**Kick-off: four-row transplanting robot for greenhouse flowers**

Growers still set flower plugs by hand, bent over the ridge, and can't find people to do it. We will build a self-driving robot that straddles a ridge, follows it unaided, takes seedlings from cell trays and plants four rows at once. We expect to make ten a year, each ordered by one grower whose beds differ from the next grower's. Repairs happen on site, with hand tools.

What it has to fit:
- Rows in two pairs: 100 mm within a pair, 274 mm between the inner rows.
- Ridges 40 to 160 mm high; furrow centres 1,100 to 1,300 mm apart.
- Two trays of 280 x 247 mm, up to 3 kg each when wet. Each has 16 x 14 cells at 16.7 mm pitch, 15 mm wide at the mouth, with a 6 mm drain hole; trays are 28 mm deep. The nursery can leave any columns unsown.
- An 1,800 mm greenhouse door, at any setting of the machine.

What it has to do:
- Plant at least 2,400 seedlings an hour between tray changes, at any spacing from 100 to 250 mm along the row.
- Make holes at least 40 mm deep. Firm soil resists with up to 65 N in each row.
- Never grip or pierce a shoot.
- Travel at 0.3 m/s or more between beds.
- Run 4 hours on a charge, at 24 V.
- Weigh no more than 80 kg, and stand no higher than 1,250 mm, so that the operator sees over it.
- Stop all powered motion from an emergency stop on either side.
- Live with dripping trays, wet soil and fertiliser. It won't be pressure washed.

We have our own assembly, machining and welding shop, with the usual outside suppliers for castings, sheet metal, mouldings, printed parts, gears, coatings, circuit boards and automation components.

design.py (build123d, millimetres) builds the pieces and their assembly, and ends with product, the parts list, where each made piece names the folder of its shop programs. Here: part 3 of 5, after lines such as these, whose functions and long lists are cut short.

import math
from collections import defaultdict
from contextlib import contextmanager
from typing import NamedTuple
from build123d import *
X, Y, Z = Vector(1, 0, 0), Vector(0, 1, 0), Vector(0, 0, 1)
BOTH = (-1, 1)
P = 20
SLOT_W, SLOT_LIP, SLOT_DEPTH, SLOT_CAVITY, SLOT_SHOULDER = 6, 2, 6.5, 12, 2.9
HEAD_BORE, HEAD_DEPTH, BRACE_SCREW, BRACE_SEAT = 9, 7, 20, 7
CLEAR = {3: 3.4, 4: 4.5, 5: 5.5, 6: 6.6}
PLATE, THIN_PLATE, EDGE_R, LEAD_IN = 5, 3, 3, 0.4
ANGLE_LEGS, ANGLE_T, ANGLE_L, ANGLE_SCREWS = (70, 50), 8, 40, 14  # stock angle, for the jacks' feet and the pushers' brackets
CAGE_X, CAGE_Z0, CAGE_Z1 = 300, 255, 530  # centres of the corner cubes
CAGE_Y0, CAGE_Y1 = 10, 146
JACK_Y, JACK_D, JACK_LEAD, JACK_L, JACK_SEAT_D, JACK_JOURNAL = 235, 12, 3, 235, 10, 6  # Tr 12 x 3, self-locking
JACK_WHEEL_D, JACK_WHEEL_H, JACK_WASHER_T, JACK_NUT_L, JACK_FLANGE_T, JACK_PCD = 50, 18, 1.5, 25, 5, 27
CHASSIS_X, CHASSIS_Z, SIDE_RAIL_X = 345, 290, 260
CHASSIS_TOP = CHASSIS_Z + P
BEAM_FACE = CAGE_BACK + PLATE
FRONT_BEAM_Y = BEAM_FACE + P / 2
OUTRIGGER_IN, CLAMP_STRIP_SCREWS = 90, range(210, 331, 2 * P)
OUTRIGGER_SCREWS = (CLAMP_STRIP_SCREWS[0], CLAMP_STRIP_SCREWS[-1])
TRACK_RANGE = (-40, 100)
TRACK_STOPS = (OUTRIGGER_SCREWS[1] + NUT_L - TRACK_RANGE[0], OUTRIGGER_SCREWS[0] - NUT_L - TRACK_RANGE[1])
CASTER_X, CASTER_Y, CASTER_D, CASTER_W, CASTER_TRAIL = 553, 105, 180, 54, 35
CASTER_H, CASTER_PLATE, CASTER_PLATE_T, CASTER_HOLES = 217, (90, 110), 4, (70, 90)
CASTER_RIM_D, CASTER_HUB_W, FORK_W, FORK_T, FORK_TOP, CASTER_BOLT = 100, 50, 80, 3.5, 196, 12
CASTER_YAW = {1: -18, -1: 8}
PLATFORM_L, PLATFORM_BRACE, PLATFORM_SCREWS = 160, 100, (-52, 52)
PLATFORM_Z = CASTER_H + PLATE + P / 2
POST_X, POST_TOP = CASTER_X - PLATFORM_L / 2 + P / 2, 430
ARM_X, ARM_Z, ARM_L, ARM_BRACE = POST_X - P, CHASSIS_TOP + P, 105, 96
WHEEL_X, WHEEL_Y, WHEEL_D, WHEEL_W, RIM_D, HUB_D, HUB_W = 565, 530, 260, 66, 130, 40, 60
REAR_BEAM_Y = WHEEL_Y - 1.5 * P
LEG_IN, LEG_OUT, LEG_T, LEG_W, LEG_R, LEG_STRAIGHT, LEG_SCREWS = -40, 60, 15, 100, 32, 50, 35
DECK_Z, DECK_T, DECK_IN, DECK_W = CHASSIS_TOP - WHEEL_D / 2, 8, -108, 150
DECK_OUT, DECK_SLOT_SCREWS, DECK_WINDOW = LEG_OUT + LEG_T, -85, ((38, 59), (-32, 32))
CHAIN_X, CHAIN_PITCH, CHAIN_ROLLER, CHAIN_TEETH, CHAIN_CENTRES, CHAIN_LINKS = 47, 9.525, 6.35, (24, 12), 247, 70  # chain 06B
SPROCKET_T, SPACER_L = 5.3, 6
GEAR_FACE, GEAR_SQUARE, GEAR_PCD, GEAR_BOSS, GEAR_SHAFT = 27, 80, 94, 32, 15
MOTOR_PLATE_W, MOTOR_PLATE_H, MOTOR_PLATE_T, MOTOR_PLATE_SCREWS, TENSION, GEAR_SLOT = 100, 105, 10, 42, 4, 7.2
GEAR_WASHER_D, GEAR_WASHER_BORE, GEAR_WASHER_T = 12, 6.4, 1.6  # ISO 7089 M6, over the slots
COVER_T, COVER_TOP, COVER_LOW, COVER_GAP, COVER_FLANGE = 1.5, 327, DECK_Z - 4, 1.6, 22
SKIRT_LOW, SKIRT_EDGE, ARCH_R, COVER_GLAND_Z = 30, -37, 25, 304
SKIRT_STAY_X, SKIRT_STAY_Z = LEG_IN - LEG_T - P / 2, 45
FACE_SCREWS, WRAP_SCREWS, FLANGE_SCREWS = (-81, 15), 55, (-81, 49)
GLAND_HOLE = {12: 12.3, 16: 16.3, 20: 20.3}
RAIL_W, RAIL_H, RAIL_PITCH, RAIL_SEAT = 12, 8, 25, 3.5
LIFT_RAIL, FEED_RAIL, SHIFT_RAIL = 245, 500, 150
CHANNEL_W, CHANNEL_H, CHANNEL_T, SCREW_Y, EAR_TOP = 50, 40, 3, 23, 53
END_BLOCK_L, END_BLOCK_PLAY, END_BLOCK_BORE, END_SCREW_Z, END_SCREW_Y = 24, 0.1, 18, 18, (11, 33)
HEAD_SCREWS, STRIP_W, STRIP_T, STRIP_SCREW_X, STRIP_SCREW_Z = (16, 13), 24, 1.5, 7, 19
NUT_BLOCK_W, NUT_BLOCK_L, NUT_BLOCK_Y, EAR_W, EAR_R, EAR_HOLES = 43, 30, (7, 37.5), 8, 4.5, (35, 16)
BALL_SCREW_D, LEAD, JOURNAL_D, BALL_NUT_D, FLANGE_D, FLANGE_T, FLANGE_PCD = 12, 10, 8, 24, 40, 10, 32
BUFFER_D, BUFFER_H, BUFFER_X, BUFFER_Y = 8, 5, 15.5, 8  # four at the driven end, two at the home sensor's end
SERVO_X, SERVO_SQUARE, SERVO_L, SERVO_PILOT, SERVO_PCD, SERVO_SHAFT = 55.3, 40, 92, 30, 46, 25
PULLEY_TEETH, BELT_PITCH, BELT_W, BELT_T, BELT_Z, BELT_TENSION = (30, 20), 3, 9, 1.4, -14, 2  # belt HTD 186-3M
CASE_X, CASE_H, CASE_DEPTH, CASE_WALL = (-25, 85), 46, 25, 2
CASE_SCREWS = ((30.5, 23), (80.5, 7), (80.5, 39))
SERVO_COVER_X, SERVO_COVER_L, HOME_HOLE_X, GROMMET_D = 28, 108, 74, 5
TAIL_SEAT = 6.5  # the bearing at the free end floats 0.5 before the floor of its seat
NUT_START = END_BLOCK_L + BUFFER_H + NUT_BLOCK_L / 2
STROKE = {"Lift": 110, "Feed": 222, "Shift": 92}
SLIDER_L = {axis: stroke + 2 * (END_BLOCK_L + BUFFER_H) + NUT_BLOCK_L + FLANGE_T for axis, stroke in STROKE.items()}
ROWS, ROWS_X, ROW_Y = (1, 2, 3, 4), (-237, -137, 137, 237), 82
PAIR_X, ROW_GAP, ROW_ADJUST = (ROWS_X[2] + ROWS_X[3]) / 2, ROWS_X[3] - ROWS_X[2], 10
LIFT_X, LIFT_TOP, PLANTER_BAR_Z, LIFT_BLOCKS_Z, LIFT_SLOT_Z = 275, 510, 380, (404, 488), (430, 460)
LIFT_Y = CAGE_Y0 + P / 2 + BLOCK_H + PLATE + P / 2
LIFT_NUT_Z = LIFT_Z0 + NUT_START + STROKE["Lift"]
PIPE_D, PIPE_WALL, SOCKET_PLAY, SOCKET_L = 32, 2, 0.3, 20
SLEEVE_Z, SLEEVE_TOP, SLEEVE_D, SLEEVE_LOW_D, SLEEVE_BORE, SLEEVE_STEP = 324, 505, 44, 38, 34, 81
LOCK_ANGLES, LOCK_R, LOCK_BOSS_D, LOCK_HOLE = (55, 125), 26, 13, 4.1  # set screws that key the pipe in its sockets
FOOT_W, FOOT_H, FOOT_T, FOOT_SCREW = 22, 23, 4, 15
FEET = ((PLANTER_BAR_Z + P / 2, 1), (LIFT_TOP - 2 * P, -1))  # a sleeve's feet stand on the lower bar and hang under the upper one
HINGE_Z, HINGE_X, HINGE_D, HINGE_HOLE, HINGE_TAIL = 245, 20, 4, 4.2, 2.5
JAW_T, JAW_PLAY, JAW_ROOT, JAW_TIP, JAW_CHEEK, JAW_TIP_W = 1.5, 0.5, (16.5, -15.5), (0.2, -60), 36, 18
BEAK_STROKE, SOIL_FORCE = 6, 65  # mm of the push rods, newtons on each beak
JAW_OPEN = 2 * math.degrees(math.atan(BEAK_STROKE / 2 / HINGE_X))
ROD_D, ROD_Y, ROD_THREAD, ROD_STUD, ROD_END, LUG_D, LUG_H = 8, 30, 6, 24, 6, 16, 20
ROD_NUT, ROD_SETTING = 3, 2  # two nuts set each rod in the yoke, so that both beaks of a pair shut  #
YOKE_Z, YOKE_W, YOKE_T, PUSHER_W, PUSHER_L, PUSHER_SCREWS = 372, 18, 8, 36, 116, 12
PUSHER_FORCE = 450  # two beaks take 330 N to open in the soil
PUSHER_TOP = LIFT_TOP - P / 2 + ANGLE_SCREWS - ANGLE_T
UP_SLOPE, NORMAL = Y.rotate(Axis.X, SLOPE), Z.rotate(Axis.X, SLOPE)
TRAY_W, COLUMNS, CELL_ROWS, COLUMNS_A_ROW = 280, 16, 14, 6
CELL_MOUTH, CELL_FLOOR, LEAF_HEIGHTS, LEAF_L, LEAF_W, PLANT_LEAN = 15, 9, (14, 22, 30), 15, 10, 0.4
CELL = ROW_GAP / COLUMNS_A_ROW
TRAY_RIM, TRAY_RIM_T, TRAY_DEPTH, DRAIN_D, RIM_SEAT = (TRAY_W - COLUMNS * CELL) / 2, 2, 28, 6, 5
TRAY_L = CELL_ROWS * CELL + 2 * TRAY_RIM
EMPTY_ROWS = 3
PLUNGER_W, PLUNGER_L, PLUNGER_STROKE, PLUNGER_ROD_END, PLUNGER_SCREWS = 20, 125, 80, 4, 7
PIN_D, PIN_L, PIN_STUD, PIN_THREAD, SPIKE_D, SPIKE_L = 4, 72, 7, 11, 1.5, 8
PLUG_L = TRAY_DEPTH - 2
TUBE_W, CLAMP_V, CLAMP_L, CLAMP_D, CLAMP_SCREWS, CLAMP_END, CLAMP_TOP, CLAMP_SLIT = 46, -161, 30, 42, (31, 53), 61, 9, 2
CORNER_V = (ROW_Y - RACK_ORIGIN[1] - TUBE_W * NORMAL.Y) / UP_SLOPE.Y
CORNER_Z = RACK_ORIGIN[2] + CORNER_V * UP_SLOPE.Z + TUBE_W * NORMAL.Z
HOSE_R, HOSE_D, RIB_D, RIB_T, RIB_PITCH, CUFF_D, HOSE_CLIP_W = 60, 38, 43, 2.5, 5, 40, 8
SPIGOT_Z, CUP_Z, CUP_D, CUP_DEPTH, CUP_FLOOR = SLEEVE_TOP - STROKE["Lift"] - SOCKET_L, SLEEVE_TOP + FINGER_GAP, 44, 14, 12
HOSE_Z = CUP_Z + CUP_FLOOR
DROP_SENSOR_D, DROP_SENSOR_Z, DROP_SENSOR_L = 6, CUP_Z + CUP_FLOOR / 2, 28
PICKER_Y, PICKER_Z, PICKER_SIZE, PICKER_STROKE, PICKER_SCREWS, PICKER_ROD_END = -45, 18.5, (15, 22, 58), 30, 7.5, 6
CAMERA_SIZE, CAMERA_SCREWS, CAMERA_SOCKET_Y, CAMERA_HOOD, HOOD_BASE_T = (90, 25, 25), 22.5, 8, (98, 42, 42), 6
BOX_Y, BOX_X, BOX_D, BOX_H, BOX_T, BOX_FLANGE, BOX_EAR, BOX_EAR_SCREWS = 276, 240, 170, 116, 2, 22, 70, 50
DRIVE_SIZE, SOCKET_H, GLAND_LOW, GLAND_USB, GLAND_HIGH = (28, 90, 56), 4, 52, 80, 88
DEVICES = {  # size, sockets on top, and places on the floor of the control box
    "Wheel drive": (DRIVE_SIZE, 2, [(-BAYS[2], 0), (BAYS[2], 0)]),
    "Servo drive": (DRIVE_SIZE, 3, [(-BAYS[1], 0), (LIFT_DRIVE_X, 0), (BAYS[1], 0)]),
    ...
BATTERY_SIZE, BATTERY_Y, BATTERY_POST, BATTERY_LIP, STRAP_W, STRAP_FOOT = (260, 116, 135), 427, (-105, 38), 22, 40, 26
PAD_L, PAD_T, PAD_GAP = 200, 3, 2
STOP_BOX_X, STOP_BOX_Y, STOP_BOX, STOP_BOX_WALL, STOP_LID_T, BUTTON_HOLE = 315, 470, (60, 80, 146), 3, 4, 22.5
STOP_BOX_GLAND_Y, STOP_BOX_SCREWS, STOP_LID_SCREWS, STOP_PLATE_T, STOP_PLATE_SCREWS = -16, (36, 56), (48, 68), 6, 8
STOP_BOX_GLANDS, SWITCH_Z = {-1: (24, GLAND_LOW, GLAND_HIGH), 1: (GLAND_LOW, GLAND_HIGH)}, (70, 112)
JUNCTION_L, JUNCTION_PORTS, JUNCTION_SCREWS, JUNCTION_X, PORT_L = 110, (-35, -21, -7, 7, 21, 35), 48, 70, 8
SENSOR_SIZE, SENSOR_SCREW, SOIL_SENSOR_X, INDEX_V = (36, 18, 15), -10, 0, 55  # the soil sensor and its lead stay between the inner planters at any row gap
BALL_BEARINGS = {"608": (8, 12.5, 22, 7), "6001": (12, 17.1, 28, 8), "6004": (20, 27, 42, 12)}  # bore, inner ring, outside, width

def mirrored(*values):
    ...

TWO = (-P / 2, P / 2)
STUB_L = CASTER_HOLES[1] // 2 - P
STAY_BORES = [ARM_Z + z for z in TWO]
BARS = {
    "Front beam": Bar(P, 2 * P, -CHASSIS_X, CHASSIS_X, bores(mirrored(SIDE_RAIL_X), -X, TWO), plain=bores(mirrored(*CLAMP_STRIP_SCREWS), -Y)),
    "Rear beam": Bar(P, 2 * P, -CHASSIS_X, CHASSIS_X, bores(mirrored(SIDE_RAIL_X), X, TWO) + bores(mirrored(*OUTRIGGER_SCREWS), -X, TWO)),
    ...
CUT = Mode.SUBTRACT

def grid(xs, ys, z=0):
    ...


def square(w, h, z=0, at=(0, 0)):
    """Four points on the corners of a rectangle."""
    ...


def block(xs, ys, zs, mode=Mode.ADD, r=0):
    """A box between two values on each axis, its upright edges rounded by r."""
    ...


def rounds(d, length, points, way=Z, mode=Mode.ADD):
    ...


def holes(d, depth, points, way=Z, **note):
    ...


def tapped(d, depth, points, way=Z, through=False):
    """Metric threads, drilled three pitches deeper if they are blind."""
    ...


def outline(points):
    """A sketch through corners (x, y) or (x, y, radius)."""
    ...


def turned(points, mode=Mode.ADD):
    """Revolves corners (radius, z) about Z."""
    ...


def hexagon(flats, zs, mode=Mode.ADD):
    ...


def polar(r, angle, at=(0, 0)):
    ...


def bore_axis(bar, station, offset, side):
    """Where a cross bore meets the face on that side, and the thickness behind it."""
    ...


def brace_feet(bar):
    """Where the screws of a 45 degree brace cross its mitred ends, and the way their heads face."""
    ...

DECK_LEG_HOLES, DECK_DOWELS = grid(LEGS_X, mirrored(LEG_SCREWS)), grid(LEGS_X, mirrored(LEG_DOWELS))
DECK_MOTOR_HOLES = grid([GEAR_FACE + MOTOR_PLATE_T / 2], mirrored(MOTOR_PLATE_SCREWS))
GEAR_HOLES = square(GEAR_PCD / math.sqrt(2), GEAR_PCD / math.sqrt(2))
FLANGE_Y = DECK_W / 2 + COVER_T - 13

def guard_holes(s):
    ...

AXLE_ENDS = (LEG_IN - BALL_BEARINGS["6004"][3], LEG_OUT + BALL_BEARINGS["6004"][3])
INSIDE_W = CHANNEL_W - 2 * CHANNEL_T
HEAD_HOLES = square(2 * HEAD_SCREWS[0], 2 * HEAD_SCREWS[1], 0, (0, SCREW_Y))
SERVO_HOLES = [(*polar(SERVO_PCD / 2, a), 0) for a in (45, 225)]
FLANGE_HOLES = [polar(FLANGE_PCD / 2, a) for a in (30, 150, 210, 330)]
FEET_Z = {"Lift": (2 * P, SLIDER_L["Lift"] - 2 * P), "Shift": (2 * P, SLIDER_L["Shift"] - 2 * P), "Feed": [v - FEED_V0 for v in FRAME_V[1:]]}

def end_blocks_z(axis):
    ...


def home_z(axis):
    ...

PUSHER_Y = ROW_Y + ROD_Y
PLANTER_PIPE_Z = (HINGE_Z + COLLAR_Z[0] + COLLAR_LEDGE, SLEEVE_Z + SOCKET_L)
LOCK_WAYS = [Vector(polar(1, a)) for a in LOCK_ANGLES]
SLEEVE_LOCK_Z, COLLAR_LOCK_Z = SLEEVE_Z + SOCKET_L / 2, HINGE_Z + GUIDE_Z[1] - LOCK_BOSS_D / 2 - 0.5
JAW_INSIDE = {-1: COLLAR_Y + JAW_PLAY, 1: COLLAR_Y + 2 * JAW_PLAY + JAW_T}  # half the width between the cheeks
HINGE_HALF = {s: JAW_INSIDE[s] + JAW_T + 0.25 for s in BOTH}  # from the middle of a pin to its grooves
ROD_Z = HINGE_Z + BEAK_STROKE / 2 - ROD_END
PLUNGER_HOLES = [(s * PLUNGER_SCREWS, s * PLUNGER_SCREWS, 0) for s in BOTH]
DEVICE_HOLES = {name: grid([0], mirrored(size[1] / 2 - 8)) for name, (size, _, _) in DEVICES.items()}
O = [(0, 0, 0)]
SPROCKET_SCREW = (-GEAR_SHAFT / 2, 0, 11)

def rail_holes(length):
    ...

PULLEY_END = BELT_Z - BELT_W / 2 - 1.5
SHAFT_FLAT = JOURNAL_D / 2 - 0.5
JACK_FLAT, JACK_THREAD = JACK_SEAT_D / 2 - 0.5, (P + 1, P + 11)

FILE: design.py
def make_hand_wheel():
    r, hub, h = JACK_WHEEL_D / 2, JACK_SEAT_D / 2 + 4, JACK_WHEEL_H
    with BuildPart() as part:
        turned([(0, 0), (hub, 0), (hub, h - 10), (r, h - 10, 1), (r, h - 2, 1), (hub, h - 2), (hub, h), (0, h)])
        rounds(6, h, [(*polar(r + 1.5, a), 0) for a in range(15, 360, 30)], mode=CUT)
        holes(JACK_SEAT_D + 0.04, h, O)
        tapped(4, hub - JACK_FLAT, [(hub, 0, 4.5)], -X, through=True)
    return part.part


def make_servo():
    h = SERVO_SQUARE / 2
    with BuildPart() as part:
        block(mirrored(h), mirrored(h), (0, 8), r=1)
        block(mirrored(h), mirrored(h), (8, 52), r=8)  # stator
        rounds(SERVO_SQUARE - 2, 22, [(0, 0, 52)])  # brake
        block(mirrored(h), mirrored(h), (74, SERVO_L), r=4)  # encoder
        rounds(SERVO_PILOT, 2.5, O, -Z)
        turned([(0, -3), (JOURNAL_D / 2 + 0.04, -3), (JOURNAL_D / 2 + 0.04, 12), (10.3, 12), (10.3, 48), (JOURNAL_D / 2 + 0.04, 48), (JOURNAL_D / 2 + 0.04, 84), (0, 84)], CUT)
        tapped(4, 8, SERVO_HOLES, through=True)
    return part.part


def make_servo_rotor():
    j = JOURNAL_D / 2
    with BuildPart() as part:
        turned([(0, -SERVO_SHAFT), (j, -SERVO_SHAFT), (j, 12.05), (10, 12.05), (10, 47.95), (j, 47.95), (j, 83), (0, 83)])
        block(mirrored(j), (SHAFT_FLAT, j), (-SERVO_SHAFT, -6), CUT)
    return part.part


def pulley_radius(teeth):
    return teeth * BELT_PITCH / (2 * math.pi) - 0.38


def pulley(teeth, hub, flange):
    """The outer flange stands so much above the teeth."""
    r, half = pulley_radius(teeth), BELT_W / 2 + 0.5
    with BuildPart() as part:
        turned([(0, -half), (r, -half), (r, half), (r + 2, half), (r + 2, half + 1), (6, half + 1), (6, hub), (0, hub)])
        rounds(2 * (r + flange), 1, [(0, 0, -half - 1)])
        rounds(1.9, 2 * half, [(*polar(r - 0.3, 360 * k / teeth), -half) for k in range(teeth)], mode=CUT)
        rounds(JOURNAL_D + 0.02, 3 * BELT_W, [(0, 0, -half - 1)], mode=CUT)
        tapped(4, r - SHAFT_FLAT, [(0, r, 0)], -Y, through=True)
    return part.part


def make_screw_pulley():
    return pulley(PULLEY_TEETH[0], -BELT_Z, 2)


def make_servo_pulley():
    return pulley(PULLEY_TEETH[1], BELT_W, -1.5)  # open on the outer side, where the belt slips on


def make_belt():
    big, small = map(pulley_radius, PULLEY_TEETH)
    lean = 90 - math.degrees(math.asin((big - small) / SERVO_X))
    with BuildPart() as part:
        with BuildSketch():
            for g, mode in ((BELT_T, Mode.ADD), (0, CUT)):
                Polygon(polar(big + g, -lean), polar(small + g, -lean, (SERVO_X, 0)), polar(small + g, lean, (SERVO_X, 0)), polar(big + g, lean), align=None, mode=mode)
                Circle(big + g, mode=mode)
                with Locations((SERVO_X, 0)):
                    Circle(small + g, mode=mode)
        extrude(amount=BELT_W / 2, both=True)
    return part.part


def cylinder_case(size, rod, stroke):
    """An electric cylinder's case behind its front face; the rod's collar runs from one end of its room to the other."""
    block(mirrored(size[0] / 2), mirrored(size[1] / 2), (-size[2], 0), r=1.5)
    turned([(0, 0), (rod / 2 + 0.04, 0), (rod / 2 + 0.04, -6), (rod / 2 + 1.04, -6), (rod / 2 + 1.04, -11 - stroke), (0, -11 - stroke)], CUT)


def cylinder_rod(rod, stroke, proud, thread):
    with BuildPart() as part:
        turned([(0, proud), (rod / 2, proud), (rod / 2, -6 - stroke), (rod / 2 + 1, -6 - stroke), (rod / 2 + 1, -11 - stroke), (0, -11 - stroke)])
        tapped(thread, 2 * thread + 1, [(0, 0, proud)], -Z)
    return part.part


PLUNGER_SOCKET, PICKER_SOCKET, PUSHER_SOCKET = (0, PLUNGER_W / 2 + 4, 15 - PLUNGER_L), (0, 0, -PICKER_SIZE[2] - 3), (0, -PUSHER_W / 2 - 4, 50 - PUSHER_L)
PUSHER_ROD_END = PUSHER_TOP - PUSHER_L - YOKE_Z - YOKE_T


def make_plunger_case():
    with BuildPart() as part:
        cylinder_case((PLUNGER_W, PLUNGER_W, PLUNGER_L), 8, PLUNGER_STROKE)
        rounds(7, 4, [PLUNGER_SOCKET], -Y)
        tapped(3, 6, PLUNGER_HOLES, -Z)
    return part.part


def make_plunger_rod():
    return cylinder_rod(8, PLUNGER_STROKE, PLUNGER_ROD_END, PIN_D)


def make_picker_case():
    with BuildPart() as part:
        cylinder_case(PICKER_SIZE, 6, PICKER_STROKE)
        rounds(6, 3, [PICKER_SOCKET])
        tapped(3, 5, grid([0], mirrored(PICKER_SCREWS)), -Z)
    return part.part


def make_picker_rod():
    return cylinder_rod(6, PICKER_STROKE, PICKER_ROD_END, 3)


def make_pusher_case():
    with BuildPart() as part:
        cylinder_case((PUSHER_W, PUSHER_W, PUSHER_L), 10, BEAK_STROKE)
        rounds(8, 4, [PUSHER_SOCKET], Y)
        tapped(4, 9, grid(mirrored(PUSHER_SCREWS), [0], -PUSHER_L))
    return part.part


def make_pusher_rod():
    return cylinder_rod(10, BEAK_STROKE, PUSHER_ROD_END, 5)


# ---------------------------------------------------------------- bought pieces: hose

HOSE_TOP = UP_SLOPE * (CLAMP_V - CLAMP_L / 2 - CORNER_V)  # from the corner of the bend


def make_hose():
    foot = HOSE_Z - CORNER_Z
    with BuildPart() as part:
        with BuildLine() as path:
            FilletPolyline((0, 0, foot), (0, 0, 0), HOSE_TOP, radius=HOSE_R)
        with BuildSketch(Plane.XY.offset(foot)):
            Circle(HOSE_D / 2)
        sweep(path=path.wire())
        run = path.wire().length
        for s in range(CUP_DEPTH + 2, int(run - SOCKET_L - RIB_T), RIB_PITCH):
            rounds(RIB_D, RIB_T, [path.wire() @ (s / run)], path.wire() % (s / run))
        rounds(CUFF_D, SOCKET_L, [HOSE_TOP], -UP_SLOPE)
        with BuildSketch(Plane.XY.offset(foot)):
            Circle(PIPE_D / 2)
        sweep(path=path.wire(), mode=CUT)
    return part.part


def make_hose_clip():
    with BuildPart() as part:
        rounds(CUFF_D + 3, HOSE_CLIP_W, O)
        block((-CUFF_D / 2 - 4, 0), mirrored(6), (0, HOSE_CLIP_W), r=1)  # ratchet
        rounds(CUFF_D, HOSE_CLIP_W, O, mode=CUT)
    return part.part


# ---------------------------------------------------------------- bought pieces: electrics

HOME_L = 22


def make_home_sensor():
    with BuildPart() as part:
        rounds(5, HOME_L, O)
        hexagon(7, (CHANNEL_T + 1, CHANNEL_T + 4))
    return part.part


def make_drop_sensor():
    with BuildPart() as part:
        rounds(DROP_SENSOR_D, DROP_SENSOR_L, O)
    return part.part


PORT_THREAD = 13


def port_fitting(outside):
    """A fitting for an end of the control box: its thread, and the corners of what stands outside."""
    with BuildPart() as part:
        turned([(0, -PORT_THREAD), (6, -PORT_THREAD), (6, 0), *outside])
    return part.part


def make_antenna():
    return port_fitting([(8, 0), (8, 8), (5, 10), (4, 48, 3), (0, 48)])


def make_vent():
    return port_fitting([(8.5, 0), (8.5, 7, 2), (0, 7)])


def make_distance_sensor():
    w, d, h = SENSOR_SIZE
    with BuildPart() as part:
        block(mirrored(w / 2), mirrored(d / 2), (0, h), r=2)
        rounds(6, 1, grid([4, 12], [0], h - 1), mode=CUT)
        rounds(7, 4, [(w / 2, 0, h / 2)], X)
        holes(CLEAR[5], h, [(SENSOR_SCREW, 0, 0)])
    return part.part


INDEX_SOCKET = (8, 14, 9)


def make_index_sensor():
    with BuildPart() as part:
        block(mirrored(8), (-8, 10), (0, PLATE), r=2)
        block(mirrored(8), (6, 20), (PLATE - 0.5, 14), r=2)
        holes(CLEAR[5], PLATE, O)
    return part.part


def make_junction():
    with BuildPart() as part:
        block(mirrored(JUNCTION_L / 2), mirrored(P / 2), (0, P), r=3)
        rounds(10, PORT_L, grid(JUNCTION_PORTS, [P / 2], P / 2), Y)
        rounds(13, PORT_L, [(0, 0, P)])
        holes(CLEAR[5], P, grid(mirrored(JUNCTION_SCREWS), [0]))
    return part.part


CAMERA_Y = CAMERA_HOOD[1] / 2 - 3


def make_camera():
    w, d, h = CAMERA_SIZE
    with BuildPart() as part:
        with BuildSketch(Plane.XZ):
            SlotOverall(w, h)
        extrude(amount=d)
        for x, lens in ((-32, 9), (-18, 9), (2, 6), (32, 9)):
            rounds(lens, 1, [(x, -d, 0)], Y, CUT)
        tapped(3, 5, grid(mirrored(CAMERA_SCREWS), [0]), -Y)
    return part.part


def device_sockets(name):
    """The sockets along the top of a device in the control box, from front to back."""
    (_, length, height), count, _ = DEVICES[name]
    return grid([0], [(k / (count - 1) - 0.5) * (length - 16) for k in range(count)], height + SOCKET_H)


def make_device(name):
    w, length, h = DEVICES[name][0]
    with BuildPart() as part:
        block(mirrored(w / 2), mirrored(length / 2), (0, h), r=1.5)
        for x, y, z in device_sockets(name):
            block(mirrored(8), (y - 4.5, y + 4.5), (h, z))
        if name in ("Wheel drive", "Servo drive", "Fuse holder", "Safety relay"):
            block(mirrored(8), (length / 2, length / 2 + SOCKET_H), [GLAND_LOW - BOX_T + z for z in mirrored(6)])
        tapped(4, 6, DEVICE_HOLES[name])
    return part.part


BATTERY_POST_D, BATTERY_POST_H = 16, 10


def make_battery():
    w, d, h = BATTERY_SIZE
    with BuildPart() as part:
        block(mirrored(w / 2), mirrored(d / 2), (0, h), r=5)
        fillet(part.edges().group_by(Axis.Z)[-1], 3)
        rounds(BATTERY_POST_D, BATTERY_POST_H, grid(BATTERY_POST[:1], mirrored(BATTERY_POST[1]), h))
        rounds(24, 8, [(0, d / 2, h - 30)], Y)  # charging socket
    return part.part


MAIN_FUSE = 26


def make_main_fuse():
    with BuildPart() as part:
        block(mirrored(MAIN_FUSE / 2), mirrored(MAIN_FUSE / 2), (0, MAIN_FUSE), r=3)
        holes(BATTERY_POST_D, BATTERY_POST_H, O)
    return part.part


def make_battery_pad():
    with BuildPart() as part:
        block(mirrored(PAD_L / 2), mirrored(STRAP_W / 2), (-PAD_T, 0))
    return part.part


def make_stop_box(s):
    w, d, h = STOP_BOX
    t, low, top = STOP_BOX_WALL, STOP_PLATE_T, h - STOP_LID_T
    with BuildPart() as part:
        block(mirrored(w / 2), mirrored(d / 2), (low, top), r=4)
        block(mirrored(w / 2 - t), mirrored(d / 2 - t), (low + t, top), CUT, r=1)
        rounds(9, 12, square(*STOP_LID_SCREWS, top), -Z)
        tapped(3, 7, square(*STOP_LID_SCREWS, top), -Z)
        holes(CLEAR[4], t, square(*STOP_BOX_SCREWS, low))
        holes(GLAND_HOLE[16], t, [(-s * w / 2, STOP_BOX_GLAND_Y, z) for z in STOP_BOX_GLANDS[s]], X * s)
        holes(BUTTON_HOLE, t, [(0, d / 2, z) for z in SWITCH_Z], -Y)
    return part.part


def make_stop_lid():
    w, d, _ = STOP_BOX
    with BuildPart() as part:
        block(mirrored(w / 2), mirrored(d / 2), (0, STOP_LID_T), r=4)
        holes(CLEAR[3], STOP_LID_T, square(*STOP_LID_SCREWS))
        holes(BUTTON_HOLE, STOP_LID_T, O)
    return part.part


BUTTON_DEPTH = 22


def button_body():
    turned([(0, -BUTTON_DEPTH), (9.5, -BUTTON_DEPTH), (9.5, -12), (11, -12), (11, 0), (15, 0), (15, 6), (0, 6)])


def make_stop_button():
    with BuildPart() as part:
        button_body()
        turned([(0, 6), (10, 6), (10, 18), (25, 20), (25, 28, 3), (14, 34, 20), (0, 34)])
    return part.part


def make_push_button():
    with BuildPart() as part:
        button_body()
        rounds(20, 9, O)
    return part.part


ISOLATOR_SIZE = (30, 44, 24)


def make_isolator():
    """Goes in from inside its box; its neck and key stand out."""
    w, h, depth = ISOLATOR_SIZE
    with BuildPart() as part:
        block(mirrored(w / 2), mirrored(h / 2), (-depth, 0), r=4)
        rounds(22, 12, O)
        block(mirrored(3), mirrored(9), (12, 28), r=2)
    return part.part

# ---------------------------------------------------------------- what it works on


def cell_centres(columns, rows):
    return [((c - (COLUMNS - 1) / 2) * CELL, TRAY_RIM + (r + 0.5) * CELL) for c in columns for r in rows]


def cell_shape(top, bottom, z0, z1):
    with BuildPart(mode=Mode.PRIVATE) as part:
        extrude(Pos(0, 0, z0) * outline([(top / 2, top / 2), (-top / 2, top / 2), (-top / 2, -top / 2), (top / 2, -top / 2)]), z0 - z1, dir=-Z, taper=math.degrees(math.atan((top - bottom) / 2 / (z0 - z1))))
    return part.part


def make_tray():
    centres = cell_centres(range(COLUMNS), range(CELL_ROWS))
    with BuildPart() as part:
        block(mirrored(TRAY_W / 2), (0, TRAY_L), (-TRAY_RIM_T, 0), r=2)
        outside, inside = cell_shape(CELL_MOUTH + 1, CELL_FLOOR + 1.2, -TRAY_RIM_T, -TRAY_DEPTH), cell_shape(CELL_MOUTH, CELL_FLOOR, 0, 1 - TRAY_DEPTH)
        with Locations(*centres):
            add(outside, clean=False)
            add(inside, mode=CUT, clean=False)
        rounds(DRAIN_D, 2, [(x, y, -TRAY_DEPTH) for x, y in centres], mode=CUT)
    return part.part


def make_seedlings():
    """The plugs of one tray, in twelve columns."""
    centres = cell_centres(range(2 * COLUMNS_A_ROW), range(EMPTY_ROWS, CELL_ROWS))
    lobe = [(0, 1.5), (0.4 * LEAF_L, LEAF_W / 2), (0.75 * LEAF_L, 0.45 * LEAF_W), (LEAF_L, 0.12 * LEAF_W)]
    half = lobe + [(x, -y) for x, y in lobe[:0:-1]]
    leaves, stem = outline(half + [(-x, -y) for x, y in half]), Vector(0, PLANT_LEAN, 1)
    with BuildPart() as part:
        plug = cell_shape(CELL_MOUTH - 0.3, CELL_FLOOR - 0.1, -1, -1 - PLUG_L)
        with Locations(*centres):
            add(plug, clean=False)
        rounds(2, stem.length * (LEAF_HEIGHTS[-1] + 2.5), [Vector(c) - stem * 2 for c in centres], stem)
        for tier, z in enumerate(LEAF_HEIGHTS):  # each pair of leaves is turned and tipped differently
            pairs = [Pos(Vector(c) + stem * z) * Rot(0, 0, 60 * tier + k * k * 37 % 180) * Rot((k + tier) * 7 % 5 * 8 - 16, 0, 0) * leaves for k, c in enumerate(centres)]
            extrude([pair.face() for pair in pairs], 1, dir=Z, clean=False)
    return part.part


# ---------------------------------------------------------------- placing the copies, in the order of assembly

PLACES, BODIES, THREADS = defaultdict(list), defaultdict(list), {}
JOINS, JOINTS, DRIVES, COUPLES, LOOPS, STOPS, SPRINGS, WHEELS, TOOLS, ORDER = [], [], [], [], [], [], [], [], [], []
SLOT_NUTS, NAMED = {}, {}
BENCH = [dict(frame=Location(), body="chassis", steps=ORDER)]
SIDE = {-1: "left", 1: "right"}


def xyz(v):
    return [round(c, 4) + 0 for c in Vector(v)]


def spot(p):
    """A point of the present frame, in the product's."""
    return xyz((BENCH[-1]["frame"] * Pos(Vector(p))).position)


def heading(v):
    return xyz(Vector(spot(v)) - Vector(spot((0, 0, 0))))


def aim(p, z=Z, x=None):
    return Plane(Vector(p), x_dir=x, z_dir=z).location


def step(names, way, travel=40, **how):
    BENCH[-1]["steps"].append({"put": names, **({"from": heading(way), "travel": travel} if way is not None else {}), **how})


@contextmanager
def on(frame=Location(), body=None, group=None, way=None, travel=150):
    """Works in a frame and on a body; a group is built aside and then brought in."""
    now = BENCH[-1]
    BENCH.append(dict(frame=now["frame"] * frame, body=body or now["body"], steps=[] if group else now["steps"]))
    yield
    steps = BENCH.pop()["steps"]
    if group:
        now["steps"].append({"group": group, "steps": steps})
        step(["@" + group], way, travel)


def copy(piece, place=Location(), body=None):
    PLACES[piece].append(BENCH[-1]["frame"] * place)
    name = f"{piece}-{len(PLACES[piece])}"
    BODIES[body or BENCH[-1]["body"]].append(name)
    return name


def put(piece, place=Location(), way=None, travel=40, body=None, join=None, **how):
    name = copy(piece, place, body)
    step([name], way, travel, **how)
    if join:
        JOINS.append([name, *join])
    return name


def place_of(name):
    piece, _, number = name.rpartition("-")
    return PLACES[piece][int(number) - 1]


def fit(piece, points, out, grip=0, travel=None, join=None):
    """Screws, nuts or inserts that come in along their axis and bear grip above the points."""
    names = [copy(piece, aim(Vector(p) + out * grip, out)) for p in points]
    length = piece.rpartition("x")[2]
    step(names, out, travel or (int(length) if length.isdigit() else 15) + 8)
    JOINS.extend([name, *join] for name in names if join)
    return names


def lay(piece, through, along, face, way=None, travel=60):
    """A profile bar on the line through a point, with its slot nuts slid in beforehand."""
    start = Vector(through) + along * BARS[piece].start
    name = copy(piece, aim(start, along, face))
    SLOT_NUTS[name] = []
    step([name], way, travel)
    return name


def slot_nuts(bar, points, out, piece="Slot nut M5", body=None):
    along = Plane(BENCH[-1]["frame"].inverse() * place_of(bar)).z_dir
    names = [copy(piece, aim(p, out, along), body) for p in points]
    SLOT_NUTS[bar] += names
    return names


def bolt(bar, points, out, grip, screw=None):
    """Screws through a piece grip thick, into nuts in the bar's slots at the points."""
    screw = screw or f"Button screw M5x{ {2: 8, 3: 8, 4: 10, 5: 10, 6: 12, 8: 14, 9: 14}.get(grip, grip + 5)}"
    nuts = slot_nuts(bar, points, out, "Slot nut M3" if "M3" in screw else "Slot nut M5")
    fit(screw, points, out, grip)
    return nuts


def clamp(bar, rows, out, grip, screw, nut=None):
    """Rows of screws, each row in one long nut; loosened, they let the bar slide."""
    spans = [(Vector(row[0]), Vector(row[-1])) for row in rows]
    nuts = [slot_nuts(bar, [(a + b) / 2], out, nut or f"Long slot nut {round((a - b).length)}")[0] for a, b in spans]
    fit(screw, [p for row in rows for p in row], out, grip)
    return nuts


def through(bar, stations, into=None, slides=False, nut=None):
    """Screws in the bar's counterbores: into the tapped end of the bar behind, or into nuts in the slot of the bar named."""
    spec, nuts = BARS[bar.rpartition("-")[0]], []
    with on(BENCH[-1]["frame"].inverse() * place_of(bar)):
        chosen = [b for b in spec.bores if b[0] in stations]
        out, feet = chosen[0][2], [bore_axis(spec, *b)[0] - b[2] * P for b in chosen]
        if slides:
            half = len(feet) // 2
            nuts = clamp(into, list(zip(feet[:half], feet[half:])), out, P - HEAD_DEPTH, "Cap screw M5x18", nut)
        elif into:
            nuts = bolt(into, feet, out, P - HEAD_DEPTH, "Cap screw M5x18")
        else:
            fit("Cap screw M5x25", feet, out, P - HEAD_DEPTH)
    return nuts


def brace(piece, corner, a, b, first, second, size):
    """A 45 degree brace in the corner where bar first runs along a and bar second along b."""
    spec, middle = BARS[piece], size - P / math.sqrt(2)
    name = lay(piece, Vector(corner) + a * middle, (b - a).normalized(), (a + b).normalized(), (a + b).normalized())
    with on(BENCH[-1]["frame"].inverse() * place_of(name)):
        feet = brace_feet(spec)
        for bar, end in ((first, feet[:len(feet) // 2]), (second, feet[len(feet) // 2:])):
            bolt(bar, [f for f, _ in end], end[0][1], BRACE_SEAT, "Cap screw M5x12")


def slot_stop(bar, point, out, body):
    """A nut locked in a slot by a set screw, which ends the travel of a clamp."""
    nut = slot_nuts(bar, [point], out, body=body)[0]
    put("Set screw M5x6", aim(Vector(point) - out * (SLOT_DEPTH - 6), out), out, 20, body)
    return nut


def joint(name, kind, moves, at, axis, span=None, base=None, **more):
    JOINTS.append({"name": name, "type": kind, "on": base or BENCH[-1]["body"], "moves": moves, "at": spot(at), "axis": heading(axis), **({"range": [round(v, 2) for v in span]} if span else {}), **more})


def ends(name, span, pairs):
    STOPS.extend({"joint": name, "at": round(v, 2), "between": pair} for v, pair in zip(span, pairs))


def bearing(size, z, way, turning, seat, shaft, outer_turns=False, travel=30):
    """A ball bearing on the Z axis, pressed into the seat and onto the shaft that are named."""
    place = Pos(0, 0, z)
    inner = copy(f"Bearing {size} inner", place, None if outer_turns else turning)
    outer = copy(f"Bearing {size} outer", place, turning if outer_turns else None)
    step([inner, outer], way, travel)
    JOINS.extend([ring, mate, "press"] for ring, mate in ((inner, shaft), (outer, seat)) if mate)


def gland(size, points, out, wall, reach=9):
    for p in points:
        fit(f"Gland M{size}", [p], out)
        fit(f"Gland nut M{size}", [p], -out, wall, reach)


def guide(name, bar, start, along, out, blocks, screwed, moves):
    """A rail on a bar, and its blocks so far along it."""
    length = {"Lift": LIFT_RAIL, "Feed": FEED_RAIL, "Shift": SHIFT_RAIL}[name]
    with on(aim(start, along, out.cross(along))):
        step([copy(f"{name} rail")] + [copy("Rail block", Pos(0, 0, z), moves) for z in blocks], Y)
        bolt(bar, [(0, 0, rail_holes(length)[k]) for k in screwed], Y, RAIL_SEAT, "Cap screw M3x8")


def slider(axis, moves, now, bed=None):
    """One of the three sliders, its nut now mm up its stroke."""
    name = axis.lower()
    spindle, rotor, length, tail = f"{name} screw", f"{name} rotor", SLIDER_L[axis], end_blocks_z(axis)[1]
    nut_z, on_screw, on_servo = NUT_START + now - NUT_BLOCK_L / 2, Pos(0, SCREW_Y, 0), Pos(SERVO_X, SCREW_Y, 0)
    put(f"{axis} channel", way=Y)
    feet = [(x, 0, z) for x in TWO for z in FEET_Z[axis]]
    bolt(bed, feet, Y, CHANNEL_T) if bed else fit("Button screw M5x8", feet, Y, CHANNEL_T)
    with on(group=f"{name} spindle", way=Y, travel=70):
        screw, nut = copy(f"{axis} ball screw", on_screw, spindle), copy("Ball nut", on_screw * Pos(0, 0, nut_z + NUT_BLOCK_L), moves)
        step([screw, nut], None)
        with on(body=moves):
            nut_block = put("Nut block", Pos(0, 0, nut_z), -Z, nut_z + 70)
            fit("Button screw M4x16", [(x, y + SCREW_Y, nut_z + NUT_BLOCK_L) for x, y in FLANGE_HOLES], Z, FLANGE_T)
        with on(group=f"{name} head block", way=-Z, travel=60):
            head = put("Bearing block")
            fit("Shaft seal", [(0, SCREW_Y, END_BLOCK_L)], Z, join=(head, "press"))
            low = fit("Buffer", grid(mirrored(BUFFER_X), [SCREW_Y + y for y in mirrored(BUFFER_Y)], END_BLOCK_L + BUFFER_H), Z, join=(head, "glue"))
        with on(on_screw):
            for z in (7, 0):
                bearing("608", z, -Z, spindle, head, screw, travel=45)
            seal = put("Tail seal", Pos(0, 0, tail), Z, 30)
            bearing("608", tail + TAIL_SEAT, Z, spindle, None, screw)
        with on(Pos(0, 0, tail), group=f"{name} tail block", way=Z, travel=40):
            foot = put("Tail block")
            high = fit("Buffer", grid(mirrored(BUFFER_X), [SCREW_Y], -BUFFER_H), -Z, join=(foot, "glue"))
        JOINS.append([seal, foot, "press"])
    for s in BOTH:
        fit("Button screw M4x8", [(s * CHANNEL_W / 2, y, z + END_SCREW_Z) for y in END_SCREW_Y for z in (0, tail)], X * s)
    put(f"{axis} strip", aim((0, CHANNEL_H + STRIP_T, 0), -Y, X), Y)
    fit("Button screw M3x6", [(x, CHANNEL_H, z + STRIP_SCREW_Z) for x in mirrored(STRIP_SCREW_X) for z in (0, tail)], Y, STRIP_T)
    put("Head plate", Pos(0, 0, -PLATE), -Z)
    fit("Button screw M4x12", HEAD_HOLES, -Z, PLATE)
    with on(on_servo):
        motor = [copy("Servo"), copy("Servo rotor", body=rotor)]
        step(motor, Z, 30)
        fit("Button screw M4x12", SERVO_HOLES, -Z, PLATE)
    pulleys = []
    for piece, centre, body in (("Screw pulley", on_screw, spindle), ("Servo pulley", on_servo, rotor)):
        with on(centre * Pos(0, 0, BELT_Z), body):
            pulleys.append(put(piece, way=-Z))
            fit("Set screw M4x4", [(0, SHAFT_FLAT, 0)], Y, 4)
    put("Lock nut M8", aim((0, SCREW_Y, PULLEY_END), -Z), -Z, 20, spindle)
    belt = put("Belt", on_screw * Pos(0, 0, BELT_Z), in_place="wound")  # an endless belt, hooked over the screw's pulley and slipped onto the servo's
    with on(group=f"{name} servo cover", way=Z, travel=SERVO_L + 5):
        cover = put("Servo cover")
        fit("Insert M3", [(x, y, 0) for x, y in CASE_SCREWS], -Z, join=(cover, "press"))
        fit("Gland M16", [(SERVO_X, SCREW_Y, SERVO_COVER_L)], Z)
        fit("Gland nut M16", [(SERVO_X, SCREW_Y, SERVO_COVER_L)], -Z, CASE_WALL, SERVO_COVER_L + 5)
        fit("Grommet", [(HOME_HOLE_X, SCREW_Y, SERVO_COVER_L)], Z, join=(cover, "snap"))
    put("Home sensor", aim((INSIDE_W / 2 - 1, SCREW_Y, home_z(axis)), X), X)
    put("Belt case", Pos(0, 0, -PLATE - CASE_DEPTH), -Z)
    fit("Cap screw M3x35", [(x, y, 0) for x, y in CASE_SCREWS], -Z, PLATE + CASE_DEPTH)
    span = (-now, STROKE[axis] - now)
    joint(name, "slide", moves, (0, SCREW_Y, nut_z), Z, span)
    joint(spindle, "hinge", spindle, (0, SCREW_Y, 0), Z)
    joint(rotor, "hinge", rotor, (SERVO_X, SCREW_Y, 0), Z)
    ends(name, span, ([nut_block, low[0]], [nut, high[0]]))
    COUPLES.append({"follows": spindle, "drive": name, "ratio": -360 / LEAD, "between": [screw, nut], "unit": True})
    COUPLES.append({"follows": rotor, "drive": spindle, "between": pulleys[::-1], "belt": belt})
    # 0.32 N m (0.95 peak) at 3000 rpm, 1.5 to 1, lead 10 mm, 90% efficient
    DRIVES.append({"joint": name, "by": motor, "rated": 270, "peak": 800, "speed": 330, "brake": True})
    NAMED[name] = BENCH[-1]["frame"], BENCH[-1]["body"]


def cylinder(name, piece, place, way, stroke, force, speed, travel=40):
    """An electric cylinder whose rod is the body of that name. It stalls at one and a half times its rated force."""
    with on(place):
        pair = [copy(f"{piece} case"), copy(f"{piece} rod", body=name)]
        joint(name, "slide", name, (0, 0, 0), Z, (0, stroke))
        NAMED[name] = BENCH[-1]["frame"], BENCH[-1]["body"]
    step(pair, way, travel)
    ends(name, (0, stroke), (pair[::-1], pair[::-1]))
    DRIVES.append({"joint": name, "by": pair, "rated": force, "peak": 1.5 * force, "speed": speed})


def chassis():
    front = lay("Front beam", (0, FRONT_BEAM_Y, CHASSIS_Z), X, Y)
    rails = {s: lay("Side rail", (s * SIDE_RAIL_X, 0, CHASSIS_Z), Y, -X * s, Y) for s in BOTH}
    through(front, mirrored(SIDE_RAIL_X))
    rear = lay("Rear beam", (0, REAR_BEAM_Y, CHASSIS_Z), X, Y, Y)
    through(rear, mirrored(SIDE_RAIL_X))
    for s in BOTH:
        NAMED["riser"] = put("Riser", aim((s * CAGE_X, BEAM_FACE, CHASSIS_Z), -Y, X), -Y)
        bolt(front, [(s * CAGE_X, BEAM_FACE, CHASSIS_Z + z) for z in TWO], -Y, PLATE, "Countersunk screw M5x10")
    return front, rear, rails


def caster(s):
    fork, wheel = f"{SIDE[s]} fork", f"{SIDE[s]} caster wheel"
    turn = Rot(0, 0, CASTER_YAW[s])
    step([copy("Caster plate"), copy("Caster fork", turn, fork)], -Z)
    joint(f"{SIDE[s]} swivel", "hinge", fork, (0, 0, FORK_TOP), Z)
    return turn * aim((0, CASTER_TRAIL, CASTER_D / 2), X, Y), fork, wheel


def caster_wheel(s, frame, fork, wheel):
    hub, width = CASTER_HUB_W / 2, BALL_BEARINGS["6001"][3]
    with on(frame, fork):
        with on(group=wheel, way=-Y, travel=CASTER_D / 2 + 40):
            rim, rubber = copy("Caster rim", body=wheel), copy("Caster tyre", body=wheel)
            step([rim, rubber], None)
            bearing("6001", -hub, -Z, wheel, rim, None, True)
            put("Caster inner spacer", Pos(0, 0, width - hub), Z, 50)
            bearing("6001", hub - width, Z, wheel, rim, None, True)
            for side in BOTH:
                put("Caster spacer", aim((0, 0, side * hub), Z * side), Z * side)
        fit("Caster bolt", [(0, 0, -FORK_W / 2)], -Z, travel=110)
        fit("Lock nut M12", [(0, 0, FORK_W / 2)], Z)
        joint(wheel, "hinge", wheel, (0, 0, 0), Z)
    WHEELS.append([wheel, rubber])


def caster_leg(s, front):
    name, body, out = f"{SIDE[s]} caster track", f"{SIDE[s]} caster leg", X * s
    with on(body=body, group=body, way=Z):
        beam = lay("Caster outrigger", (0, FRONT_BEAM_Y, ARM_Z), out, Y)
        stops = [slot_stop(beam, (s * x, FRONT_BEAM_Y, CHASSIS_TOP), -Z, body) for x in TRACK_STOPS]
        arm = lay("Caster arm", (s * ARM_X, 0, ARM_Z), Y, -out, -Y)
        through(beam, [ARM_X])
        lay("Post stay", (s * POST_X, 0, ARM_Z), Y, X, -Y)
        through(beam, [POST_X])
        with on(Pos(s * CASTER_X, CASTER_Y, 0), group=f"{SIDE[s]} caster", way=out):
            post = lay(f"{SIDE[s].capitalize()} caster post", (s * (POST_X - CASTER_X), 0, 0), Z, -out)
            middle = lay("Platform middle", (0, 0, PLATFORM_Z), out, Y, out)
            through(post, [PLATFORM_Z])
            lay("Platform end", (s * (PLATFORM_L - P) / 2, 0, PLATFORM_Z), Y, X, out)
            for k in BOTH:
                lay("Platform stub", (s * (POST_X - CASTER_X), 0, PLATFORM_Z), Y * k, X, Y * k)
            sides = [lay("Platform side", (0, k * CASTER_HOLES[1] / 2, PLATFORM_Z), out, Y * k, Y * k) for k in BOTH]
            for k, bar in zip(BOTH, sides):
                through(bar, [PLATFORM_L / 2 - P / 2])
                bolt(post, [(s * (POST_X - CASTER_X), k * P / 2, PLATFORM_Z)], Y * k, STUB_L + P)
            put("Platform plate", Pos(0, 0, CASTER_H), -Z)
            bolt(middle, grid(PLATFORM_SCREWS, [0], CASTER_H + PLATE), -Z, PLATE)
            brace("Platform brace", (s * (P - PLATFORM_L / 2), 0, PLATFORM_Z + P / 2), out, Z, middle, post, PLATFORM_BRACE)
            put("Post cap", Pos(s * (POST_X - CASTER_X), 0, POST_TOP), Z, join=(post, "press"))
            parts = caster(s)
            for k, bar in zip(BOTH, sides):
                bolt(bar, grid(mirrored(CASTER_HOLES[0] / 2), [k * CASTER_HOLES[1] / 2], CASTER_H + PLATE), -Z, PLATE + CASTER_PLATE_T)
            caster_wheel(s, *parts)
        through(post, STAY_BORES)
        through(arm, [CASTER_Y], post)
        brace("Arm brace", (s * (ARM_X - P / 2), BEAM_FACE, ARM_Z), -out, -Y, beam, arm, ARM_BRACE)
    put("Clamp strip", Pos(0, FRONT_BEAM_Y, CHASSIS_Z - P - PLATE) * Rot(0, 0, 90 - 90 * s), -Z)
    nuts = clamp(beam, [grid([s * x for x in CLAMP_STRIP_SCREWS], [FRONT_BEAM_Y], CHASSIS_TOP)], -Z, 2 * P + PLATE, "Button screw M5x50")
    joint(name, "slide", body, (s * CHASSIS_X, FRONT_BEAM_Y, CHASSIS_TOP), out, TRACK_RANGE, holds_by=[beam, front])
    ends(name, TRACK_RANGE, [[stop, nuts[0]] for stop in stops])


def drive_unit(s, rear):
    name, body, wheel, shaft = f"{SIDE[s]} drive track", f"{SIDE[s]} drive", f"{SIDE[s]} wheel", f"{SIDE[s]} gearmotor"
    frame, top = Pos(s * WHEEL_X, WHEEL_Y, WHEEL_D / 2) * Rot(0, 0, 90 - 90 * s), DECK_Z + DECK_T
    on_axle, on_motor = aim((0, 0, 0), X, Z), aim((GEAR_FACE, 0, CHAIN_CENTRES), X, Y)
    with on(frame, body, body, Y):
        NAMED[body] = BENCH[-1]["frame"], body
        beam = lay("Drive outrigger", (0, 0, DECK_Z - P), X, Y)
        stops = [slot_stop(beam, (x - WHEEL_X, -s * P, DECK_Z - P / 2), -Y * s, body) for x in TRACK_STOPS]
        inner = put("Wheel leg", aim((LEG_IN - LEG_T, 0, 0), X, Y), X)
        fit("Cap screw M5x25", [(LEG_IN, y, DECK_Z - P + z) for y in TWO for z in TWO], X)
        through(lay("Skirt stay", (SKIRT_STAY_X, 0, SKIRT_STAY_Z), Y, -X, -X), TWO)
        with on(group=f"{SIDE[s]} deck", way=Z):
            put("Deck", Pos(0, 0, DECK_Z))
            put("Motor plate", aim((GEAR_FACE, 0, top), X, Y), Z)
            fit("Cap screw M5x18", [(x, y, DECK_Z) for x, y, _ in DECK_MOTOR_HOLES], -Z)
        bolt(beam, grid([DECK_SLOT_SCREWS], TWO, DECK_Z), Z, DECK_T)
        fit("Dowel", [(x, y, top) for x, y, _ in DECK_DOWELS[:2]], Z, join=(inner, "press"))
        fit("Cap screw M6x20", [(x, y, top) for x, y, _ in DECK_LEG_HOLES[:2]], Z)
        with on(on_axle, group=wheel, way=X):
            axle = put("Axle", body=wheel)
            bearing("6004", AXLE_ENDS[0], -Z, wheel, None, axle)
            put("Axle key", way=X, body=wheel)
            rubber = copy("Drive tyre", body=wheel)
            step([copy("Drive rim", body=wheel), rubber], Z, 110)
            sprocket = put("Wheel sprocket", Pos(0, 0, CHAIN_X), Z, body=wheel)
            put("Axle spacer", Pos(0, 0, LEG_OUT - SPACER_L), Z, body=wheel)
            bearing("6004", LEG_OUT, Z, wheel, None, axle)
            joint(wheel, "hinge", wheel, (0, 0, 0), Z * s)
        outer = put("Wheel leg", aim((DECK_OUT, 0, 0), -X, -Y), X)
        fit("Dowel", [(x, y, top) for x, y, _ in DECK_DOWELS[2:]], Z, join=(outer, "press"))
        fit("Cap screw M6x20", [(x, y, top) for x, y, _ in DECK_LEG_HOLES[2:]], Z)
        with on(on_motor):
            motor = [copy("Gearmotor"), copy("Gearmotor shaft", body=shaft)]
            step(motor, -Z, 60)
            fit("Washer M6", GEAR_HOLES, Z, MOTOR_PLATE_T)
            fit("Cap screw M6x22", GEAR_HOLES, Z, MOTOR_PLATE_T + GEAR_WASHER_T)
            with on(Pos(0, 0, CHAIN_X - GEAR_FACE), shaft):
                pinion = put("Motor sprocket", way=Z)
                fit("Set screw M5x6", [SPROCKET_SCREW], -X, 6)
            joint(shaft, "hinge", shaft, (0, 0, 0), Z * s)
        chain = put("Chain", on_axle * Pos(0, 0, CHAIN_X), in_place="opened")
        for k, piece in zip(BOTH, ("Chain guard A", "Chain guard B")):
            with on(group=f"{SIDE[s]} {piece.lower()}", way=Y * k):
                guard = put(piece)
                fit("Insert M4", guard_holes(k), X, join=(guard, "press"))
            fit("Button screw M4x20", guard_holes(k), X, LEG_T)
        for k, piece in zip(BOTH, ("Drive face A", "Drive face B")):
            with on(group=f"{SIDE[s]} {piece.lower()}", way=Y * k):
                face = put(piece)
                fit("Clinch nut M4", grid(FLANGE_SCREWS, [k * FLANGE_Y], COVER_TOP - 2 * COVER_T), -Z, join=(face, "press"))
            fit("Button screw M4x8", grid(FACE_SCREWS, [k * DECK_W / 2], DECK_Z + DECK_T / 2), Y * k, COVER_T)
            fit("Button screw M5x10", [(SKIRT_STAY_X, k * DECK_W / 2, SKIRT_STAY_Z)], Y * k, COVER_T)
        with on(group=f"{SIDE[s]} drive cover", way=Z, travel=170):
            put("Drive cover")
            gland(16, [(DECK_IN - COVER_T, 0, COVER_GLAND_Z)], -X, COVER_T)
        fit("Button screw M4x8", grid(FLANGE_SCREWS, mirrored(FLANGE_Y), COVER_TOP), Z)
        for x, out in ((DECK_IN, -X), (DECK_OUT, X)):
            fit("Button screw M4x8", grid([x], mirrored(WRAP_SCREWS), DECK_Z + DECK_T / 2), out, COVER_T)
    nuts = through(rear, [s * x for x in OUTRIGGER_SCREWS], beam, True)
    joint(name, "slide", body, (s * CHASSIS_X, WHEEL_Y - P, CHASSIS_Z), X * s, TRACK_RANGE, holds_by=[beam, rear])
    ends(name, TRACK_RANGE, [[stop, nuts[1]] for stop in stops])
    COUPLES.append({"follows": shaft, "drive": wheel, "between": [pinion, sprocket], "belt": chain})
    # 0.32 N m at 3000 rpm, 50 to 1 and 2 to 1, 80% efficient: 0.4 m/s
    DRIVES.append({"joint": wheel, "by": motor, "rated": 24, "peak": 36, "speed": 180, "brake": True})
    WHEELS.append([wheel, rubber])


def sleeve_foot(bar, x, z, up):
    put("Sleeve foot", Pos(x, LIFT_Y + P / 2, z) * Rot(0, 90 - 90 * up, 0), Z * up)
    bolt(bar, [(x, LIFT_Y, z)], Z * up, FOOT_T)


def sleeve_screws(xs, z, up):
    fit("Button screw M5x10", grid(xs, [LIFT_Y + P / 2], z + up * FOOT_SCREW), -Y, FOOT_T)


def lock(piece, z, *join):
    """Inserts or set screws round a socket of the planter pipe."""
    for way in LOCK_WAYS:
        fit(piece, [way * LOCK_R + Z * z], way, join=join)


def planter(row, x, bar, yoke):
    with on(Pos(x, ROW_Y, 0)):
        with on(group=f"planter {row}", way=Y):
            sleeve = put("Sleeve", Pos(0, 0, SLEEVE_Z))
            fit("Insert M5", [(0, LIFT_Y + P / 2 - ROW_Y, z + up * FOOT_SCREW) for z, up in FEET], -Y, join=(sleeve, "press"))
            lock("Insert M6", SLEEVE_LOCK_Z, sleeve, "press")
            put("Planter pipe", Pos(0, 0, PLANTER_PIPE_Z[0]), -Z)
            lock("Dog point screw M6x12", SLEEVE_LOCK_Z)
            with on(group=f"collar {row}", way=-Z, travel=40):
                collar = put("Beak collar", Pos(0, 0, HINGE_Z))
                lock("Insert M6", COLLAR_LOCK_Z, collar, "press")
            lock("Dog point screw M6x12", COLLAR_LOCK_Z)
            with on(body=yoke):
                rod = put("Push rod", Pos(0, ROD_Y, ROD_Z), -Z, 170)
                put("Drive pin", aim((0, PIPE_D / 2 + 1, ROD_Z + ROD_END), Y), Y, join=(rod, "press"))
            for s, piece in zip(BOTH, ("Inner jaw", "Outer jaw")):
                name = f"{piece.lower()} {row}"
                put(piece, Pos(0, 0, HINGE_Z), Vector(s * HINGE_X, 0, -BEAK_STROKE / 2).normalized(), 50, name)
                put(piece.replace("jaw", "hinge pin"), aim((s * HINGE_X, 0, HINGE_Z), Y), -Y, 60)
                step([copy("E-clip", aim((s * HINGE_X, k * (HINGE_HALF[s] + 0.05), HINGE_Z), Y * k, -X * s)) for k in BOTH], X * s, 15)
                joint(name, "hinge", name, (s * HINGE_X, 0, HINGE_Z), -Y * s, (0, JAW_OPEN))
                LOOPS.append({"between": [name, yoke], "type": "slot", "at": spot((0, JAW_INSIDE[s] + JAW_T / 2, ROD_Z + ROD_END)), "axis": xyz(Y), "along": xyz(Vector(-s * HINGE_X, 0, BEAK_STROKE / 2).normalized())})
            spring = put("Beak spring", Pos(0, ROD_Y, SLEEVE_Z + LUG_H), Z, 60)
            SPRINGS.append({"copy": spring, "from": ["planter frame", spot((0, ROD_Y, SLEEVE_Z + LUG_H))], "to": [yoke, spot((0, ROD_Y, YOKE_Z - ROD_NUT))]})
            put("Thin nut M6", aim((0, ROD_Y, YOKE_Z - ROD_NUT), Z, X), Z, 25, yoke)
        TOOLS.append({"on": collar, "at": spot((0, 0, HINGE_Z + JAW_TIP[1])), "payload_kg": 0.02})
    sleeve_foot(bar, x, *FEET[0])
    sleeve_screws([x], *FEET[0])


def planter_frame():
    bar = lay("Planter bar", (0, LIFT_Y, PLANTER_BAR_Z), X, Y)
    for row, x in zip(ROWS, ROWS_X):
        planter(row, x, bar, f"{SIDE[1 if x > 0 else -1]} beaks")
    for s in BOTH:
        with on(Pos(s * PAIR_X, PUSHER_Y, YOKE_Z), f"{SIDE[s]} beaks"):
            put("Yoke", path=[[0, 0, 18], [0, 40, 0]])
            fit("Lock nut M6", grid(mirrored(ROW_GAP / 2), [0]), Z, YOKE_T)
    with on(group="lift top bar", way=Z, travel=60):
        top = lay("Lift top bar", (0, LIFT_Y, LIFT_TOP - P), X, Y)
        put("Lift link", aim((0, LIFT_Y + P / 2 + PLATE, LIFT_NUT_Z), -Y, X), Y)
        bolt(top, [(x, LIFT_Y + P / 2, LIFT_TOP - P + z) for x in TWO for z in TWO], Y, PLATE)
        for s in BOTH:
            put("Pusher bracket", aim((s * PAIR_X + ANGLE_L / 2, LIFT_Y + P / 2, PUSHER_TOP + ANGLE_T), -X, Y), Y)
            bolt(top, [(s * PAIR_X + x, LIFT_Y + P / 2, LIFT_TOP - P + z) for x in TWO for z in TWO], Y, ANGLE_T)
            cylinder(f"{SIDE[s]} beaks", "Pusher", aim((s * PAIR_X, PUSHER_Y, PUSHER_TOP - PUSHER_L), -Z, X), -Z, BEAK_STROKE, PUSHER_FORCE, 12)
            fit("Cap screw M4x16", grid([s * PAIR_X + x for x in mirrored(PUSHER_SCREWS)], [PUSHER_Y], PUSHER_TOP), Z, ANGLE_T)
        for x in ROWS_X:
            sleeve_foot(top, x, *FEET[1])
    sleeve_screws(ROWS_X, *FEET[1])
    sides = {}
    for s in BOTH:
        sides[s] = lay("Lift side bar", (s * LIFT_X, LIFT_Y, 0), Z, X * s, X * s)
        through(sides[s], [b[0] for b in BARS["Lift side bar"].bores])
        with on(body=f"{SIDE[s]} beaks"):
            fit("Cap screw M5x18", [(s * PAIR_X, PUSHER_Y, YOKE_Z)], -Z)
    return sides


def cage_face(y, top_bar, post):
    """The front or the rear of the cage: two long bars and two posts between four corner cubes."""
    out = Y * (1 if y == CAGE_Y1 else -1)
    top = top_bar()
    posts, bottom = {}, None
    for up, z in ((Z, CAGE_Z1), (-Z, CAGE_Z0)):
        for s in BOTH:
            corner = Vector(s * CAGE_X, y, z)
            if up.Z < 0 and s > 0:
                bottom = lay("Cage long bar", (0, y, z), X, Y, X)
                fit("Countersunk screw M5x16", [(6 - CAGE_X, y, z)], -X)
            put("Corner cube", aim(corner, up, X * s if s * out.Y * up.Z > 0 else out), X * s if up.Z > 0 else up)
            if up.Z > 0:
                fit("Countersunk screw M5x16", [corner - X * s * 6], X * s)
                posts[s] = lay(post, (s * CAGE_X, y, 0), Z, -Y, -Z)
            fit("Countersunk screw M5x16", [corner - up * 6], up)
    fit("Countersunk screw M5x16", [(CAGE_X - 6, y, CAGE_Z0)], X)
    return top, bottom, posts


def head_bar():
    bar = lay("Cage head bar", (0, CAGE_Y0, CAGE_Z1), X, -Z)
    NAMED["camera post"] = lay("Camera post", (0, CAGE_Y0, 0), Z, Y, Z)
    through(bar, TWO)
    return bar
